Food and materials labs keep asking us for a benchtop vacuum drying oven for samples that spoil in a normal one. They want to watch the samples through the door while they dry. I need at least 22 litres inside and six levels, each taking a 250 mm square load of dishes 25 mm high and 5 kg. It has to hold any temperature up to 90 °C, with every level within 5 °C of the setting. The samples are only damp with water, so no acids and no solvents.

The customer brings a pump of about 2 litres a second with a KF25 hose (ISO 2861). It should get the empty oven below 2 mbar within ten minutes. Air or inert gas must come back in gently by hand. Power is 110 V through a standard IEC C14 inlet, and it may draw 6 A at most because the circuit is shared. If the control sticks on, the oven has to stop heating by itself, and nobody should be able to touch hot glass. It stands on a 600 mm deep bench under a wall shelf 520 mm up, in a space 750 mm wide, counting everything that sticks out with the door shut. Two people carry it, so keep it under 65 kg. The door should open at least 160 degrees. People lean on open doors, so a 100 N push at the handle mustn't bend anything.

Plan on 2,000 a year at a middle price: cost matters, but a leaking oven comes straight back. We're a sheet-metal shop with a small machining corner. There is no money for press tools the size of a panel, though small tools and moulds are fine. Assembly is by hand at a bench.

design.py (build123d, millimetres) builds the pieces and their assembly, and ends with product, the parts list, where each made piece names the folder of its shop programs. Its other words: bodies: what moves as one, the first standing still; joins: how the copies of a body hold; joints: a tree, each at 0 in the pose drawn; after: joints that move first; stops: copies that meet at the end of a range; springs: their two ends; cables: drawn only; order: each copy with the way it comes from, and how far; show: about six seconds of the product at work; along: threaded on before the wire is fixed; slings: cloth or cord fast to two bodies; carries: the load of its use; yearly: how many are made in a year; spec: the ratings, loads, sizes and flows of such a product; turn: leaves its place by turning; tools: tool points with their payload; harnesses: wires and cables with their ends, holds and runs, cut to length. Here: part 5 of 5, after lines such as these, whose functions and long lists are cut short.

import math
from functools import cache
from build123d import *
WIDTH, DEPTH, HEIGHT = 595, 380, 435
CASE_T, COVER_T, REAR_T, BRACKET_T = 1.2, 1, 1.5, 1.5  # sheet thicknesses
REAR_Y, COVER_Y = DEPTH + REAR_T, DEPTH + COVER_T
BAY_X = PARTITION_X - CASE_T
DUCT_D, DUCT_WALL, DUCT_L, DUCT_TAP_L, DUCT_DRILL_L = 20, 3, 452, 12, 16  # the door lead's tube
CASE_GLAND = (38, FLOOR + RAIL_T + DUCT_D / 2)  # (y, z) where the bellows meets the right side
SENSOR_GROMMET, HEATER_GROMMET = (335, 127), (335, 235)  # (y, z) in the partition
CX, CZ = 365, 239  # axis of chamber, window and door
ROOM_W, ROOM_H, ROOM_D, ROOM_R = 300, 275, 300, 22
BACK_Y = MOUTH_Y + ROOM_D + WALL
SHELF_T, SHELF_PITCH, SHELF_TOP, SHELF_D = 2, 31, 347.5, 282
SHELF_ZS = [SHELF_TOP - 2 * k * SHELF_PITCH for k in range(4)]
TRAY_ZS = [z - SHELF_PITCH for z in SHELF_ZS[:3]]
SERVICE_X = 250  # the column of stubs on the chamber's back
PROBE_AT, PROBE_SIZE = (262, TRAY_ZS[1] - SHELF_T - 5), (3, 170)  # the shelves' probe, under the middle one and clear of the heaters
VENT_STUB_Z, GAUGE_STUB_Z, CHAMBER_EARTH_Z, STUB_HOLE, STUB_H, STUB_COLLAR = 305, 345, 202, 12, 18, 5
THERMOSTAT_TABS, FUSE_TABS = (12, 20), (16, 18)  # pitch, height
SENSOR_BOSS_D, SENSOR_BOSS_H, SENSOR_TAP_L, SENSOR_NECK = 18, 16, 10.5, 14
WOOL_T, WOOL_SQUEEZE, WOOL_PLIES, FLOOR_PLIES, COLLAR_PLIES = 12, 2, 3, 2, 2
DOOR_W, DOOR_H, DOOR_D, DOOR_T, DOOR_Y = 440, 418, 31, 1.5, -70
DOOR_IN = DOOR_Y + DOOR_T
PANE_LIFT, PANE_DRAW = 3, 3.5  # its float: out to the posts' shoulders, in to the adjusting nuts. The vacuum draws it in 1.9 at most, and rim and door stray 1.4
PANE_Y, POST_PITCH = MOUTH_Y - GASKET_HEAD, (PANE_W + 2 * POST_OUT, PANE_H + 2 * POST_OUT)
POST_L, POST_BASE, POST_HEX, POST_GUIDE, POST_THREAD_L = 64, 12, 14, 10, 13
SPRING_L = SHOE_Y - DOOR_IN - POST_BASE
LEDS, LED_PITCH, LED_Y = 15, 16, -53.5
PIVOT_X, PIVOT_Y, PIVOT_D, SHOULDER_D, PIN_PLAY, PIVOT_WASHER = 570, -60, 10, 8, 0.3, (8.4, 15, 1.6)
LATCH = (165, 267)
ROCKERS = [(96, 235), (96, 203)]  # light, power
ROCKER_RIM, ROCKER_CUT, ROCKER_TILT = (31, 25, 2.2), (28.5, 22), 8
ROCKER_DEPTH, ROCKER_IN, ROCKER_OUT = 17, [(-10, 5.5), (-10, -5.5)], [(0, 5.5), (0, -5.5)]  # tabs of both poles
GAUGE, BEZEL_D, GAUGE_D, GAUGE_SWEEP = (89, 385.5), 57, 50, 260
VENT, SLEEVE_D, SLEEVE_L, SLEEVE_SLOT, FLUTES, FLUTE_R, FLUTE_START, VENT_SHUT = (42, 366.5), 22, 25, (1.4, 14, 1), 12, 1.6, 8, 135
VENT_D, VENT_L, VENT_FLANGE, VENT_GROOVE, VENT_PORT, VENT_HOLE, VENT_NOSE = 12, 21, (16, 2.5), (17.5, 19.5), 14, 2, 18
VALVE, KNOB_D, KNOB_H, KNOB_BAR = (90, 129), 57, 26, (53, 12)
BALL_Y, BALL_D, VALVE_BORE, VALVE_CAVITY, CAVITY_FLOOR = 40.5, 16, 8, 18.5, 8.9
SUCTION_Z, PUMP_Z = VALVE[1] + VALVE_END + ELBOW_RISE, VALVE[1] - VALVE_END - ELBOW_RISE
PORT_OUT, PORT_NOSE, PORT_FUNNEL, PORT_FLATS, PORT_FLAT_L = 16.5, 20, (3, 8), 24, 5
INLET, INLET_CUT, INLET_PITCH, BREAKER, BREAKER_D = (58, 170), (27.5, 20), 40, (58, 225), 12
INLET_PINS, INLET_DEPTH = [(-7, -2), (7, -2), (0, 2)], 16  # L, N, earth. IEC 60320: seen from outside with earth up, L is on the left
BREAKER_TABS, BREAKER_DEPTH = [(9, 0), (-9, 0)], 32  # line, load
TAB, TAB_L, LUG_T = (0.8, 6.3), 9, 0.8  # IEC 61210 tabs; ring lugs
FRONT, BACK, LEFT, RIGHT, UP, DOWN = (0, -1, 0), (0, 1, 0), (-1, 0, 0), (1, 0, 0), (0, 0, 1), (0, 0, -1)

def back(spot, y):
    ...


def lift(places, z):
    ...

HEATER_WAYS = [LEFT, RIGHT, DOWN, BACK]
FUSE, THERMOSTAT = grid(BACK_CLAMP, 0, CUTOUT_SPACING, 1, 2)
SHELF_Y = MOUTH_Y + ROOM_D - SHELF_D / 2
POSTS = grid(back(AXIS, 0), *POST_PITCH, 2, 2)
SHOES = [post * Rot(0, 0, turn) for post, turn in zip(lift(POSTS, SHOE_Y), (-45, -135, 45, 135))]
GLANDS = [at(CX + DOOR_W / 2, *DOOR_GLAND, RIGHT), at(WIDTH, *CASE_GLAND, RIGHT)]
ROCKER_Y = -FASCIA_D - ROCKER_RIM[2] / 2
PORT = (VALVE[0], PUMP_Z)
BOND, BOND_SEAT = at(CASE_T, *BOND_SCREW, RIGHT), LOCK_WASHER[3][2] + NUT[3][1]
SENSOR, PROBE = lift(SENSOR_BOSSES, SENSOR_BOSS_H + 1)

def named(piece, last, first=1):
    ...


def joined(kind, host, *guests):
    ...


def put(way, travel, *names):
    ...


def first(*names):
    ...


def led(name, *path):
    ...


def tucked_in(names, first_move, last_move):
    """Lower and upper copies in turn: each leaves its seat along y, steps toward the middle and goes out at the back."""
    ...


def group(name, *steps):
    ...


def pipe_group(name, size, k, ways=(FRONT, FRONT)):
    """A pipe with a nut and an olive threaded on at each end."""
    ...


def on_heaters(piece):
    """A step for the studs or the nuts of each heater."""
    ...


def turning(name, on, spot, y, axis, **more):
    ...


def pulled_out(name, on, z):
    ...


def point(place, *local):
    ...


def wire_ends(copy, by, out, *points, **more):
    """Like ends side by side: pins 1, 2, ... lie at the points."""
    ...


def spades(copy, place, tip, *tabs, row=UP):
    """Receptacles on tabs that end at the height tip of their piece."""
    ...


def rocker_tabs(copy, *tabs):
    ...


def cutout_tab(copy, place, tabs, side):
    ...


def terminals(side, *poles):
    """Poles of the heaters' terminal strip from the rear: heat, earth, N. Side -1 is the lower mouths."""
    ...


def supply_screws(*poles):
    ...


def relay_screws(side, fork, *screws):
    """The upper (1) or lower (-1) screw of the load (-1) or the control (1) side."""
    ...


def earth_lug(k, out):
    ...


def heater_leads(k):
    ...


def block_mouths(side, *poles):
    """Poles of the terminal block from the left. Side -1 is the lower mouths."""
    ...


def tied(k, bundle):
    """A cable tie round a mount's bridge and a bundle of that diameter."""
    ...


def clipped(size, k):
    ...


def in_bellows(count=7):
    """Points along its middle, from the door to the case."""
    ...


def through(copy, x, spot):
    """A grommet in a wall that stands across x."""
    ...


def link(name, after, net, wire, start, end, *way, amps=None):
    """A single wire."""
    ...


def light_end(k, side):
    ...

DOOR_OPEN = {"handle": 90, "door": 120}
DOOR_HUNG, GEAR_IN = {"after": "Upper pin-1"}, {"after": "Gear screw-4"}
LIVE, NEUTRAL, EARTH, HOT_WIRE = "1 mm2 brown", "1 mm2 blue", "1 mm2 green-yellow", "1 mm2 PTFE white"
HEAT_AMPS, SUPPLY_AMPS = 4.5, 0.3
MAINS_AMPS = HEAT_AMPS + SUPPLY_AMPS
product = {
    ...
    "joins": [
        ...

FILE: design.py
        *joined("snap", "Door bellows-1", *named("Bellows fitting", 2)),
        *joined("overmould", "Latch spindle-1", "Handle-1"),
        *joined("press", "Latch spindle-1", "Latch pin-1"),
        # Controls, pipes and electrics
        *joined("weld", "Control panel-1", "Earth stud-7", *named("Bracket stud", 2)),
        *joined("press", "Control panel-1", *named("Front nut", 10, 7)),
        *joined("press", "Fascia-1", *named("Insert", 8)),  # knurled, and melted in
        *joined("snap", "Fascia-1", "Switch-1", "Light switch-1"),
        *joined("solder", "Controller board-1", "Upper display-1", "Lower display-1", *named("Status lamp", 4)),
        *joined("press", "Valve body-1", "Stop pin-1"),
        *joined("glue", "Valve body-1", "Elbow-2", "Valve gland-1"), *joined("glue", "Valve cap-1", "Elbow-1"),  # anaerobic thread sealant
        *joined("glue", "Valve knob-1", "Knob cap-1"),
        *joined("glue", "Fascia-1", "Overlay-1"),
        *joined("crimp", "Suction pipe-1", *named("Large olive", 2)),
        *joined("crimp", "Pump pipe-1", *named("Large olive", 4, 3)),
        *joined("crimp", "Gauge pipe-1", *named("Small olive", 2)),
        *joined("crimp", "Vent pipe-1", *named("Small olive", 4, 3)),
        *joined("weld", "Rear plate-1", "Earth stud-9"),
        *joined("glue", "Partition-1", *named("Tie mount", 11)),
        *joined("glue", "Sill-1", "Tie mount-20"),
        *joined("glue", "Gear plate-1", *named("Tie mount", 15, 12)),
        *joined("press", "Gear plate-1", *named("Relay nut", 2), *named("Strip nut", 2)),
    ],
    "joints": [
        turning("door", "case", (PIVOT_X, CZ), PIVOT_Y, UP, range=[0, 180], after={"handle": 90}, holds_by="hand"),
        turning("handle", "door", LATCH, DOOR_Y, FRONT, range=[0, 90], holds_by=["Wave washer-1", "Handle-1"]),
        {"name": "pane", "type": "slide", "on": "door", "moves": "pane", "at": [CX, PANE_Y, CZ], "axis": list(BACK), "range": [-PANE_LIFT, PANE_DRAW], "after": DOOR_OPEN},  # it reaches its nuts only with the door open, and also tilts on its springs
        turning("vacuum valve", "case", VALVE, BALL_Y, FRONT, range=[0, 90], holds_by=["Valve seat-1", "Valve ball-1"]),
        turning("vent", "case", VENT, -VENT_PORT, FRONT, holds_by=["Vent sleeve-1", "Vent stem-1"]),
        turning("pointer", "case", GAUGE, -2, FRONT, range=[0, GAUGE_SWEEP], holds_by="load"),
        turning("light switch", "case", ROCKERS[0], ROCKER_Y, UP, range=[0, 2 * ROCKER_TILT], holds_by=["Light switch-1", "Light rocker-1"]),
        turning("power switch", "case", ROCKERS[1], ROCKER_Y, UP, range=[0, 2 * ROCKER_TILT], holds_by=["Switch-1", "Rocker-1"]),
        *[pulled_out(f"tray {k}", "case", z) for k, z in enumerate(TRAY_ZS, 1)],
        *[pulled_out(f"shelf {k}", f"tray {k}", z) for k, z in enumerate(TRAY_ZS, 1)],
        pulled_out("low shelf 1", "case", SHELF_ZS[-1] - SHELF_PITCH),
    ],
    "stops": [
        *[{"joint": "handle", "at": angle, "between": ["Latch pin-1", "Latch bush-1"]} for angle in (0, 90)],
        *[{"joint": "vacuum valve", "at": angle, "between": ["Stop plate-1", "Stop pin-1"]} for angle in (0, 90)],
        {"joint": "door", "at": 0, "between": ["Sealing pane-1", "Gasket-1"]},
        {"joint": "door", "at": 180, "between": ["Door pan-1", "Door buffer-1"]},
        {"joint": "pane", "at": PANE_DRAW, "between": ["Pane shoe-1", "Pane nut-1"]},
        {"joint": "pane", "at": -PANE_LIFT, "between": ["Pane shoe-1", "Pane post-1"]},
        *[{"joint": f"{piece.lower()} {k}", "at": 0, "between": [f"{piece}-{k}", "Chamber back-1"]} for piece, count in (("Tray", 3), ("Shelf", 3), ("Low shelf", 1)) for k in range(1, count + 1)],
    ],
    "slings": [["Door bellows-1", "case", "door"]],
    "springs": [{"copy": f"Pane spring-{k}", "from": ["door", list(seat.position)], "to": ["pane", list((seat * Pos(0, 0, SPRING_L)).position)]} for k, seat in enumerate(lift(POSTS, DOOR_IN + POST_BASE), 1)],
    # Mains loom, 110 V, 4.8 A: inlet > 8 A breaker > power rocker (both poles) > 12 V supply, and > relay > the heaters' terminals.
    # Heater leads and links, 4.5 A, 500 W: terminal 1 > thermostat > thermal fuse > back, floor, left and right heater, in series on the terminal block > terminal 3.
    # All four carry one current, so that none can heat unless the back one, which has the wall's sensor and both cut-outs, does.
    # Control loom, 12 V from the supply: 0.15 A to the controller, which drives the relay's input with 12 mA; 0.4 A to the light rocker.
    # Door lead: light rocker > both strips; it is unplugged in the control bay and drawn out of its duct with the door.
    # Sensor lead: both Pt100 > controller, 1 mA each. The shelf probe sets how hot the wall is to be, 135 C at most, and the wall's sensor holds it there.
    # Earth: the inlet has a stud of its own on the welded case; chamber, supply, panel, door and rear plate are wired to that.
    # Front plate, side cover and back cover carry no live part, and are earthed by their screws' toothed washers.
    "harnesses": [
        {"name": "Mains loom", "after": "Rear screw-6",
         "ends": {**{name: spades("Mains inlet-1", back(INLET, REAR_Y), -INLET_DEPTH - TAB_L, pin) for name, pin in zip(("inlet L", "inlet N"), INLET_PINS)},
                  **{name: spades("Breaker-1", back(BREAKER, DEPTH), -BREAKER_DEPTH - TAB_L, tab) for name, tab in zip(("line", "load"), BREAKER_TABS)},
                  "rocker": rocker_tabs("Switch-1", *ROCKER_IN, *ROCKER_OUT), "supply": supply_screws(1, 2), "relay": relay_screws(-1, "fork M4", 1, -1), "heat": terminals(-1, 1), "return": terminals(-1, 3)},
         "holds": {"rear": {"at": [88, 308, 195], "along": list(RIGHT)}, **{f"tie {k}": tied(k, bundle) for k, bundle in {1: 5.1, 2: 5.3, 3: 6.2, 4: 7.6, 15: 5.1}.items()}},
         "runs": [["inlet L", 98, [63, 323, 171], [52, 309, 198], [48, 315, 222], "line"],
                  ["inlet N", 88, [51, 322, 162], [62, 305, 172], [73, 305, 190], "rear"], ["load", 55, [67, 314, 220], [74, 308, 201], "rear"],
                  ["rear", 55, [118, 307, 189], "tie 1", 36, "tie 2", 61, "tie 3", 74, "tie 4"], {"via": ["tie 4", 105, "rocker"], "cover": "ties"},
                  ["tie 2", 68, [118, 270, 184], [101, 274, 192], "tie 15", 110, [88, 280, 248], [88, 298, 278], "relay"],
                  ["tie 2", 60, [120, 240, 184], [104, 236, 188], "heat"], ["tie 3", 60, [120, 212, 184], [104, 216, 188], "return"],
                  ["tie 4", 100, [120, 145, 184], [100, 155, 190], [91, 155, 210], "supply"]],
         "wires": [["L IN", "inlet L.1", "line.1", LIVE, MAINS_AMPS], ["L FUSED", "load.1", "rocker.1", LIVE, MAINS_AMPS], ["N IN", "inlet N.1", "rocker.2", NEUTRAL, MAINS_AMPS],
                   ["L", "rocker.3", "supply.1", LIVE, SUPPLY_AMPS], ["N", "rocker.4", "supply.2", NEUTRAL, SUPPLY_AMPS],
                   ["L", "rocker.3", "relay.1", LIVE, HEAT_AMPS], ["HEAT", "relay.2", "heat.1", "1 mm2 black", HEAT_AMPS], ["N", "rocker.4", "return.1", NEUTRAL, HEAT_AMPS]]},
        {"name": "Upper heater leads", "after": "Large clip-1",
         "ends": {"strip": terminals(1, 1, 2, 3) | GEAR_IN, "thermostat": cutout_tab("Thermostat-1", THERMOSTAT, THERMOSTAT_TABS, 1), "chamber": earth_lug(6, LEFT),
                  "left": heater_leads(1), "back": heater_leads(4), "block": block_mouths(1, 1, 2, 3, 4, 5)},
         "holds": {"tie": tied(14, 4.3) | GEAR_IN, "grommet": through("Heater grommet-1", BAY_X + CASE_T / 2, HEATER_GROMMET) | GEAR_IN, "oven": {"at": [204, *HEATER_GROMMET], "along": list(RIGHT)},
                   "roof": clipped("Large", 6), "left rib": clipped("Large", 1), "right rib": clipped("Large", 2), "clip": clipped("Large", 3)},
         "runs": [["strip", 65, [100, 235, 255], "tie"], {"via": ["tie", 88, [104, 315, 243], "grommet", 67, "oven"], "cover": "white sleeve"},
                  ["oven", 75, [220, 320, 222], [226, 296, 204], "chamber"], ["oven", 180, [226, 332, 250], [250, 325, 278], [270, 321, 305], [272, 319, 355], "left rib"],
                  ["left", 155, [211, 145, 371], [216.5, 198, 375], [238, 235, 383], "roof", 100, [246, 300, 383], [268, 318, 371], "left rib", 147, "right rib", 100, [468, 314, 363], [484, 297, 335], "clip", 58, "block"],
                  ["left rib", 160, [325, 322, 358], [352, 334, 305], [363, 341, 272], "thermostat"], ["back", 95, [372, 297, 367], [405, 316, 366], "right rib"]],
         "wires": [["HEAT", "strip.1", "thermostat.1", HOT_WIRE, HEAT_AMPS], ["PE", "strip.2", "chamber.1", "1 mm2 PTFE green-yellow"], ["N", "strip.3", "block.5", "1 mm2 PTFE blue", HEAT_AMPS],
                   *[[f"H{pole + 1}", lead, f"block.{pole}", HOT_WIRE, HEAT_AMPS] for pole, lead in enumerate(("back.1", "back.2", "left.1", "left.2"), 1)]]},
        {"name": "Lower heater leads", "after": "Large clip-1",
         "ends": {"floor": heater_leads(3), "right": heater_leads(2), "block": block_mouths(-1, 2, 3, 4, 5)},
         "holds": {"corner": {"at": [513.5, 178, 103], "along": list(BACK)}, "under": clipped("Large", 5), "clip": clipped("Large", 4)},
         "runs": [["floor", 70, [502, 143, 95], "corner"], ["right", 65, [521, 144, 107], "corner"], ["corner", 95, [513.5, 200, 103], [493, 236, 95], "under", 115, [486, 294, 95], [484, 299, 120], "clip", 58, "block"]],
         "wires": [[net, lead, f"block.{k}", HOT_WIRE, HEAT_AMPS] for k, (net, lead) in enumerate((("H3", "floor.1"), ("H4", "floor.2"), ("H5", "right.1"), ("N", "right.2")), 1)]},
        link("Cutout link", "Large clip-1", "H1", HOT_WIRE, cutout_tab("Thermostat-1", THERMOSTAT, THERMOSTAT_TABS, -1), cutout_tab("Thermal fuse-1", FUSE, FUSE_TABS, 1),
             36, [CX, 338, CZ], amps=HEAT_AMPS),
        {"name": "Fuse link", "after": "Large clip-1", "ends": {"fuse": cutout_tab("Thermal fuse-1", FUSE, FUSE_TABS, -1), "block": block_mouths(-1, 1)}, "holds": {"rib": clipped("Small", 2)},
         "runs": [{"via": ["fuse", 95, [375, 337, 208], [410, 322, 192], "rib", 65, [456, 313, 191], [460, 297, 205], "block"], "cover": "white sleeve"}],
         "wires": [["H2", "fuse.1", "block.1", HOT_WIRE, HEAT_AMPS]]},
        {"name": "Control loom", "after": "Gear screw-4",
         "ends": {"ctl": {"board": "Controller board-1", "ref": "J1"}, "supply": supply_screws(5, 4), "rocker": rocker_tabs("Light switch-1", *ROCKER_IN),
                  "relay +": relay_screws(1, "fork M3", 1), "relay -": relay_screws(1, "fork M3", -1)},
         "holds": {"low": tied(12, 4.3), "high": tied(13, 3.1)},
         "runs": [{"via": ["ctl", 135, [102, 45, 280], [100, 75, 228], "low", 43, [94, 126, 215], "supply"], "cover": "sleeve"}, {"via": ["rocker", 85, "low"], "cover": "sleeve"},
                  {"via": ["ctl", 140, [99, 50, 295], [95, 100, 316], "high"], "cover": "twisted"}, ["high", 62, "relay +"], ["high", 85, [96, 172, 312], [92, 178, 284], "relay -"]],
         "wires": [["+12V", "supply.1", "ctl.1", "AWG22 red", 0.15], ["GND", "supply.2", "ctl.2", "AWG22 black", 0.15],
                   ["+12V", "supply.1", "rocker.1", "AWG22 red", 0.4], ["GND", "supply.2", "rocker.2", "AWG22 black", 0.4],
                   ["RELAY+", "ctl.3", "relay +.1", "AWG22 orange", 0.012], ["RELAY-", "ctl.4", "relay -.1", "AWG22 grey", 0.012]]},
        {"name": "Sensor lead", "after": "Front screw-10",
         "ends": {**{name: {"on": copy, "by": "lead", "at": point(place, 0, 0, SENSOR_NECK), "out": list(BACK)} for name, copy, place in (("wall", "Sensor-1", SENSOR), ("shelf", "Shelf probe-1", PROBE))},
                  **{name: {"board": "Controller board-1", "ref": ref, "fitted_in_place": True} for name, ref in (("wall input", "J2"), ("shelf input", "J3"))}},
         "holds": {"rib": clipped("Small", 1), "upper rib": clipped("Small", 3), "fork": {"at": [204, *SENSOR_GROMMET], "along": list(RIGHT)}, "grommet": through("Sensor grommet-1", BAY_X + CASE_T / 2, SENSOR_GROMMET),
                   **{f"tie {k}": tied(k, 5.2) for k in range(5, 10)}},
         "runs": [["wall", 90, [CX - 20, *SENSOR_GROMMET], "rib", 92, "fork", 67, "grommet", 92, [115, 318, 122], "tie 5", 81, "tie 6", 81, "tie 7", 85, [129, 75, 120], "tie 8", 96, "tie 9", 95, [118, 52, 296], "wall input"],
                  ["shelf", 85, [270, 337, 228], "upper rib", 120, [270, 326, 145], "fork"], ["tie 9", 85, [120, 50, 280], "shelf input"]],
         "cables": [{"kind": "3x0.14 PTFE cable", "d": 2.6, "from": name, "to": f"{name} input", "cores": [[f"RTD{tag}", "1", "1", "white", 0.001], [f"SENSE{tag}", "2", "2", "red", 0.001], ["GND", "3", "3", "red", 0.002]]}
                    for name, tag in (("wall", ""), ("shelf", "2"))]},
        {"name": "Door lead", "after": "Tie mount-19",
         "ends": {"rocker": rocker_tabs("Light switch-1", *ROCKER_OUT) | DOOR_HUNG, "earth": earth_lug(5, FRONT) | DOOR_HUNG, "right": light_end(2, 1), "left": light_end(1, -1), "pan": earth_lug(8, RIGHT)},
         "holds": {"bay": {"at": [104, 40, 52], "along": list(UP)},
                   **{f"tie {k}": tied(k, bundle) | DOOR_HUNG for k, bundle in {10: 3, 11: 3, 20: 3.6}.items()}, **{f"tie {k}": tied(k, 2.5) for k in (16, 17, 18)}, "tie 19": tied(19, 3.6)},
         "runs": [["bay", 62, [114, 46, 68], [130, 62, 70], "earth"], {"via": ["bay", 72, "tie 10", 76, "tie 11", 95, [125, 44, 222], [108, 56, 235], "rocker"], "cover": "sleeve"},
                  # The lead slides in bellows and duct, and is stiff enough to push itself back; its slack lets the door reach its stop
                  {"via": ["tie 19", 693, *in_bellows(), [560, *CASE_GLAND], [160, *CASE_GLAND], "tie 20", 34, "bay"], "cover": "sleeve"},
                  ["tie 19", 54, [520, -62, 63], "pan"], ["tie 19", 90, [528, -57, 60], [524, LED_Y, 80], [527, LED_Y, 102], "right"],
                  ["right", 108, [523, -49, 95], [520, -47, 65], [511, -50, 43], "tie 16", 121, "tie 17", 121, "tie 18", 115, [213, LED_Y, 48], [206, LED_Y, 78], [203, LED_Y, 102], "left"]],
         "wires": [["PE", "earth.1", "pan.1", "0.75 mm2 PTFE green-yellow"],
                   ["LIGHT+", "rocker.1", "right.1", "AWG22 PTFE red", 0.4], ["LIGHT-", "rocker.2", "right.2", "AWG22 PTFE black", 0.4],
                   ["LIGHT+", "right.1", "left.1", "AWG22 PTFE red", 0.2], ["LIGHT-", "right.2", "left.2", "AWG22 PTFE black", 0.2]]},
        link("Inlet earth", "Rear screw-6", "PE", EARTH, spades("Mains inlet-1", back(INLET, REAR_Y), -INLET_DEPTH - TAB_L, INLET_PINS[2]), earth_lug(1, FRONT), 115, [60, 330, 182], [85, 325, 203], [122, 328, 205]),
        link("Chamber bond", "Rear screw-6", "PE", EARTH, earth_lug(2, UP), terminals(-1, 2), 70, [112, 226, 172]),
        link("Supply bond", "Rear screw-6", "PE", EARTH, earth_lug(3, UP), supply_screws(3), 105, [108, 141, 175], [92, 143, 205]),
        link("Panel bond", "Rear screw-6", "PE", EARTH, earth_lug(4, FRONT), earth_lug(7, UP), 115, [118, 62, 128], [118, 20, 102]),
        link("Rear bond", "Rear screw-6", "PE", EARTH, wire_ends("Bond screw-1", "ring M3", BACK, point(BOND, 0, 0, BOND_SEAT), row=list(RIGHT)), earth_lug(9, LEFT), 120, [8, 330, 430], [18, 370, 428]),
    ],
    "order": [
        # Case. Clinch nuts that lie under a return lip are pressed into the flat blank, before it is bent
        first("Base-1"), put(UP, 10, *named("Foot nut", 4)), put(FRONT, 8, "Rear nut-14"),
        put(UP, 40, "Sill-1", "Bearer-1"),
        group("partition", first("Partition-1"), put(FRONT, 10, *named("Rear nut", 13, 8)), put(LEFT, 20, *named("Earth stud", 5), *named("Gear stud", 4))),
        put(UP, 40, "@partition"),
        group("shell", first("Shell-1"), put(FRONT, 10, *named("Rear nut", 7)), put(RIGHT, 10, *named("Side nut", 2)), put(DOWN, HEIGHT, "Head rail-1")),
        put(UP, HEIGHT, "@shell"),
        put(DOWN, 20, *named("Foot", 4)), put(DOWN, 30, *named("Foot screw", 4)),
        put(LEFT, 15, "Sensor grommet-1", "Heater grommet-1", *named("Gear spacer", 4), *named("Tie mount", 11)), put(UP, 25, "Tie mount-20"),
        group("front plate", first("Front plate-1"), *tucked_in(named("Front nut", 6), -5, 40), *tucked_in(["Hinge backing-2", "Hinge backing-1"], 3, 40), put(BACK, 30, "Nut plate-1")),
        put(FRONT, 30, "@front plate"), *tucked_in(named("Front screw", 6), 12, DEPTH),
        led("Lead duct-1", (-20, 0, 30), (0, DEPTH, 0)) | {"turn": {"at": point(GLANDS[1], 0, DUCT_D / 2, -CASE_T), "axis": list(BACK), "angle": 20}}, put(RIGHT, 10, "Bellows fitting-2"),
        group("lower hinge", first("Lower hinge-1"), put(UP, 20, "Door stop-1"), put(FRONT, 10, "Door buffer-1")),
        put(FRONT, 20, "@lower hinge"), put(FRONT, 20, "Keeper-1"), put(FRONT, 20, *named("Keeper screw", 3), *named("Hinge screw", 6, 4)),
        put(UP, 30, "Lower pin-1"), put(DOWN, 20, "Pin washer-1"), put(DOWN, 20, "Pin nut-1"), put(DOWN, 20, "Dome nut-1"),
        *[put(BACK, DEPTH, ply) for ply in named("Collar", COLLAR_PLIES)],
        # Chamber
        group("chamber", first("Chamber wrap-1"), put(BACK, ROOM_D, *named("Shelf rail", 8)), put(BACK, ROOM_D, *named("Hold down", 8)), put(BACK, 20, "Chamber back-1"),
              put((1, 0, -1), 60, "Mouth ring-1"), put((-1, 0, 1), 60, "Mouth ring-2"), put(LEFT, 20, *named("Locator", 2)), put(RIGHT, 20, *named("Locator", 4, 3)),
              put(BACK, 20, "Suction stub-1", *named("Sensor boss", 2), "Earth stud-6", *named("Small stub", 2), *named("Block stud", 2), *named("Clip stud", 4, 3)),
              *on_heaters("Heater stud"), put(DOWN, 20, "Clip stud-5"), put(UP, 20, "Clip stud-6"),
              put(LEFT, 30, *named("Upright rib", 2)), put(RIGHT, 30, *named("Upright rib", 4, 3)), put(BACK, 30, *named("Back rib", 2)),
              put(UP, 30, *named("Roof rib", 2)), put(DOWN, 30, *named("Floor rib", 2)), put(BACK, 20, *named("Clip stud", 2), *named("Clip stud", 9, 7)),
              *[put(way, 40, f"Heater-{k}") for k, way in enumerate(HEATER_WAYS, 1)], *[put(way, 40, f"Heater clamp-{k}") for k, way in enumerate(HEATER_WAYS[:3], 1)],
              group("back clamp", first("Heater clamp-4"), put(FRONT, 10, *named("Cutout stud", 4))), put(BACK, 40, "@back clamp"), *on_heaters("Heater nut"),
              put(BACK, 30, "Thermostat-1", "Thermal fuse-1", *named("Sensor washer", 2), "Terminal block-1"), put(BACK, 30, *named("Cutout washer", 4), *named("Block washer", 2)),
              put(BACK, 40, "Sensor-1", *named("Cutout nut", 4), *named("Block nut", 2)), put(BACK, PROBE_SIZE[1] + 40, "Shelf probe-1"),
              put(DOWN, 20, "Large clip-5"), put(UP, 20, "Large clip-6"), put(BACK, 20, *named("Large clip", 4), *named("Small clip", 3)),
              put(DOWN, 20, "Clip nut-5"), put(UP, 20, "Clip nut-6"), put(BACK, 20, *named("Clip nut", 4), *named("Clip nut", 9, 7), "Earth nut-6"),
              *[step for k in (1, 2) for step in (group(f"support {k}", first(f"Chamber support-{k}"), put(UP, 10, *named("Support nut", 2 * k, 2 * k - 1))), put(DOWN, 20, f"@support {k}"))],
              put(DOWN, 50, *named("Rib screw", 4)),
              *[led(f"Rib nut-{k}", (0, 0, 8), (0, -21 if k % 2 else 21, 0), (-50 if k < 3 else 50, 0, 0)) for k in range(1, 5)]),
        put(BACK, DEPTH + 20, "@chamber"), put(DOWN, 40, *named("Support screw", 4)),
        *[put(BACK, DEPTH, ply) for ply in named("Side insulation", 2 * WOOL_PLIES) + named("Top insulation", WOOL_PLIES) + named("Floor insulation", FLOOR_PLIES)],
        # Control panel
        group("valve", first("Valve body-1"), put(UP, 40, "Valve seat-1"), put(UP, 40, "Valve ball-1"), put(UP, 40, "Valve seat-2"),
              group("cap", first("Valve cap-1"), put(DOWN, 15, "Cap ring-1")), put(UP, 20, "@cap"),
              group("stem", first("Valve stem-1"), put(BACK, 12, "Stem ring-1")), put(FRONT, 30, "@stem"), put(FRONT, 30, "Valve gland-1", "Stop pin-1"),
              put(UP, 20, "Elbow-1"), put(DOWN, 20, "Elbow-2"), put(FRONT, 30, "Valve bracket-1"), put(FRONT, 30, "Stop plate-1", *named("Valve screw", 2))),
        group("board", first("Controller board-1"), put(FRONT, 10, "Upper display-1", "Upper digits-1"), put(FRONT, 10, "Lower display-1", "Lower digits-1"), put(FRONT, 10, *named("Status lamp", 4))),
        group("fascia", first("Fascia-1"), put(BACK, 10, *named("Insert", 8)), put(BACK, 15, "Keypad-1"), put(BACK, 15, "@board"), put(BACK, 15, *named("Board screw", 4)),
              put(FRONT, 30, "Switch-1", "Rocker-1"), put(FRONT, 30, "Light switch-1", "Light rocker-1"), put(FRONT, 10, "Overlay-1")),
        group("panel", first("Control panel-1"), *tucked_in(named("Front nut", 10, 7), -5, 40), put(BACK, 20, "Earth stud-7", *named("Bracket stud", 2)),
              put(FRONT, 30, "@fascia"), put(BACK, 20, *named("Fascia screw", 4)),
              put(FRONT, 50, "Gauge case-1", "Gauge dial-1", "Gauge pointer-1", "Gauge window-1"), put(BACK, 50, "Gauge clamp-1"), put(BACK, 20, *named("Gauge nut", 2)),
              put(FRONT, 10, "Vent ring-1"), put(FRONT, 25, "Vent stem-1"), put(BACK, 25, "Vent washer-1"), put(BACK, 25, "Vent nut-1"), put(FRONT, 25, "Vent sleeve-1"),
              put(BACK, 30, "@valve"), put(BACK, 20, *named("Bracket nut", 2)), put(FRONT, 20, "Valve knob-1"), put(FRONT, 35, "Knob screw-1"), put(FRONT, 10, "Knob cap-1")),
        put(FRONT, 80, "@panel"), *tucked_in(named("Front screw", 10, 7), 12, DEPTH),
        # Electrics, pipes and covers
        group("gear", first("Gear plate-1"), put(RIGHT, 10, *named("Relay nut", 2), *named("Strip nut", 2)), put(LEFT, 10, "Power supply-1", "Relay-1", "Terminal strip-1", *named("Tie mount", 15, 12)),
              put(RIGHT, 10, *named("Supply screw", 2)), put(LEFT, 30, *named("Relay screw", 2), *named("Strip screw", 2))),
        put(LEFT, 130, "@gear"), put(LEFT, 130, *named("Gear screw", 4)),
        pipe_group("Suction pipe", "Large", 1), put(BACK, DEPTH, "@suction pipe"),
        pipe_group("Gauge pipe", "Small", 1), put(BACK, DEPTH, "@gauge pipe"),
        pipe_group("Vent pipe", "Small", 3), put(BACK, DEPTH, "@vent pipe"),
        # The pump pipe is made up to its port on the bench; its front nut is tightened through the side opening
        group("rear plate", first("Rear plate-1"), put(FRONT, 15, "Earth stud-9"), put(BACK, 30, "Pump port-1", "Mains inlet-1"), put(BACK, 15, *named("Inlet screw", 2)),
              put(FRONT, 25, "Port washer-1"), put(FRONT, 25, "Port nut-1", "Breaker-1", *named("Inlet nut", 2)), put(BACK, 20, "Breaker nut-1"),
              pipe_group("Pump pipe", "Large", 3, (FRONT, BACK)), put(FRONT, 50, "@pump pipe")),
        put(LEFT, 15, "Bond screw-1"), *[led(copy, (15, 0, 0), (0, 0, -130), (-40, 0, 0)) for copy in ("Bond washer-1", "Bond nut-1")], put(BACK, DEPTH, "@rear plate"), put(BACK, 15, *named("Rear screw", 6)),
        led("Earth nut-1", (-15, 0, 0), (0, 0, -80), (0, -60, 0), (-140, 0, 0)), put(LEFT, 150, *named("Earth nut", 4, 2)), led("Earth nut-7", (0, 80, 0), (0, 20, 55), (-140, 0, 0)),
        led("Earth nut-9", (0, -100, 0), (-25, 0, 0), (0, 0, -120), (-40, 0, 0)), led("Bond nut-2", (15, 0, 0), (0, 0, -130), (-40, 0, 0)),
        put(FRONT, 80, "Gasket-1"), put(FRONT, DEPTH, *named("Tray", 3)), put(FRONT, DEPTH, *named("Shelf", 3), "Low shelf-1"),
        # Door
        group("liner", first("Door liner-1"), put(RIGHT, 10, "Light strip-1"), put(LEFT, 10, "Light strip-2"), put(FRONT, 10, *named("Edge strip", 4))),
        group("pane", first("Sealing pane-1"), *[put(-shoe.y_axis.direction, 30, f"Pane shoe-{k}") for k, shoe in enumerate(SHOES, 1)]),
        group("handle", first("Latch spindle-1"), put(FRONT, 40, "Handle-1"), put(BACK, 80, "Wave washer-1")),
        group("door", first("Door pan-1"), put(BACK, 35, "Latch plate-1", "Earth stud-8", "Upper boss-1", "Lower boss-1", *named("Liner stud", 4), *named("Post stud", 4)),
              put(DOWN, 15, "Lower bush-1"), put(RIGHT, 10, "Bellows fitting-1"), led("Gland nut-1", (-6, 0, 0), (0, 35, 0)), put(BACK, 35, *named("Tie mount", 19, 16)),
              put(BACK, 35, "Glazing tape-1"), put(BACK, 35, "Earth nut-8", *named("Liner spacer", 4), *named("Pane post", 4)), put(BACK, 70, "Guard pane-1"),
              put(FRONT, 30, "Latch bush-1"), put(BACK, 35, "Bush washer-1"), put(BACK, 35, "Bush nut-1"), put(FRONT, 75, "@handle"), put(UP, 15, "Latch pin-1"),
              put(BACK, 70, "@liner"), put(BACK, 60, *named("Liner screw", 4), *named("Pane spring", 4)),
              put(BACK, 40, "@pane"), put(BACK, 20, "Latch cam-1"), put(BACK, 20, "Cam washer-1", *named("Pane nut", 4)), put(BACK, 20, "Cam nut-1")),
        {"put": ["@door"], "path": [[0, 0, 15], [0, -100, 0]]},
        group("upper hinge", first("Upper hinge-1"), put(DOWN, 10, "Upper bush-1")), put(UP, 40, "@upper hinge"), put(FRONT, 15, *named("Hinge screw", 3)), put(UP, 10, "Pivot washer-1"), put(UP, 25, "Upper pin-1"),
        put(RIGHT, 10, "Door bellows-1"), led("Earth nut-5", (-15, 0, 0), (0, 20, 55), (-140, 0, 0)),
        *[put(BACK, 50, ply) for ply in reversed(named("Back insulation", WOOL_PLIES))], put(BACK, 20, "Back cover-1"), put(BACK, 15, *named("Rear screw", 14, 7)),
        group("side cover", first("Side cover-1"), put(RIGHT, 10, *named("Cover hook", 2))), led("@side cover", (0, 0, 12), (-20, 0, 0)), put(LEFT, 15, *named("Side screw", 2)),
    ],
    "show": [
        {"move": {"handle": 90}, "seconds": 0.4},
        {"move": {"door": 120}, "seconds": 1},
        {"move": {"tray 2": 120}, "seconds": 0.5},
        {"move": {"tray 2": 0}, "seconds": 0.4},
        {"move": {"door": 0}, "seconds": 0.9},
        {"move": {"handle": 0}, "seconds": 0.4},
        {"move": {"vacuum valve": 90}, "seconds": 0.4},
        {"move": {"pointer": GAUGE_SWEEP}, "seconds": 0.7},
        {"move": {"vacuum valve": 0}, "seconds": 0.3},
        {"light": True, "seconds": 0.4},
        {"move": {"vent": VENT_SHUT}, "seconds": 0.3},
        {"move": {"pointer": 0}, "seconds": 0.5},
        {"move": {"light switch": 2 * ROCKER_TILT, "power switch": 2 * ROCKER_TILT}, "light": False, "seconds": 0.2},
    ],
    "tools": [{"on": "Shelf-2", "at": [CX, SHELF_Y, SHELF_ZS[1]], "payload_kg": 5}],
    "carries": [{"on": on, "newtons": 50 * len(on)} for on in (named("Shelf", 3) + named("Tray", 3) + ["Low shelf-1"], ["Shelf-2"], ["Tray-1"])],  # an estimate: 5 kg on each of the seven, whose slots hold 2.4 litres
    "spec": {
        "size": [595, 510, 455],
        "grams": 54000,
        "volts": 110, "watts": 500, "mbar": 1.33, "range_c": [25, 100],
        "hot": {copy: 160 for copy in named("Heater", 4)},  # the peak of a warm-up; they settle near 130
        "vacuum": ["Chamber wrap-1", "Chamber back-1", "Sealing pane-1"],
        "wetted": [f"{piece}-1" for piece in ("Chamber wrap", "Chamber back", "Gasket", "Sealing pane", "Shelf", "Tray", "Sensor", "Shelf probe", "Suction pipe", "Gauge pipe", "Vent pipe", "Vent stem", "Vent sleeve",
                                              "Valve body", "Valve ball", "Valve seat", "Pump pipe", "Pump port")],
        "meets": ["air", "water vapour"],
        "mates": [["Pump port-1", "KF25 flange", [PORT[0], REAR_Y + PORT_OUT, PORT[1]], list(BACK)]],
        "flows": [{"of": "air", "bar": 1, "in": [SERVICE_X, BACK_Y, SUCTION_Z], "out": [PORT[0], REAR_Y, PORT[1]], "open": {"vacuum valve": 90}, "shut": {"vacuum valve": 0}, "bore": VALVE_BORE},
                  {"of": "air", "bar": 1, "in": [VENT[0], -VENT_PORT, VENT[1] + SLEEVE_D / 2 + 1], "out": [SERVICE_X, BACK_Y, VENT_STUB_Z], "open": {"vent": VENT_SHUT}, "shut": {"vent": 0}, "bore": VENT_HOLE}],
        "loads": [{"joint": "door", "newtons": 100},  # a push on the handle, against the stop
                  {"in": "Chamber wrap-1", "bar": 1}],  # the air presses from outside, on the evacuated chamber
    },
}
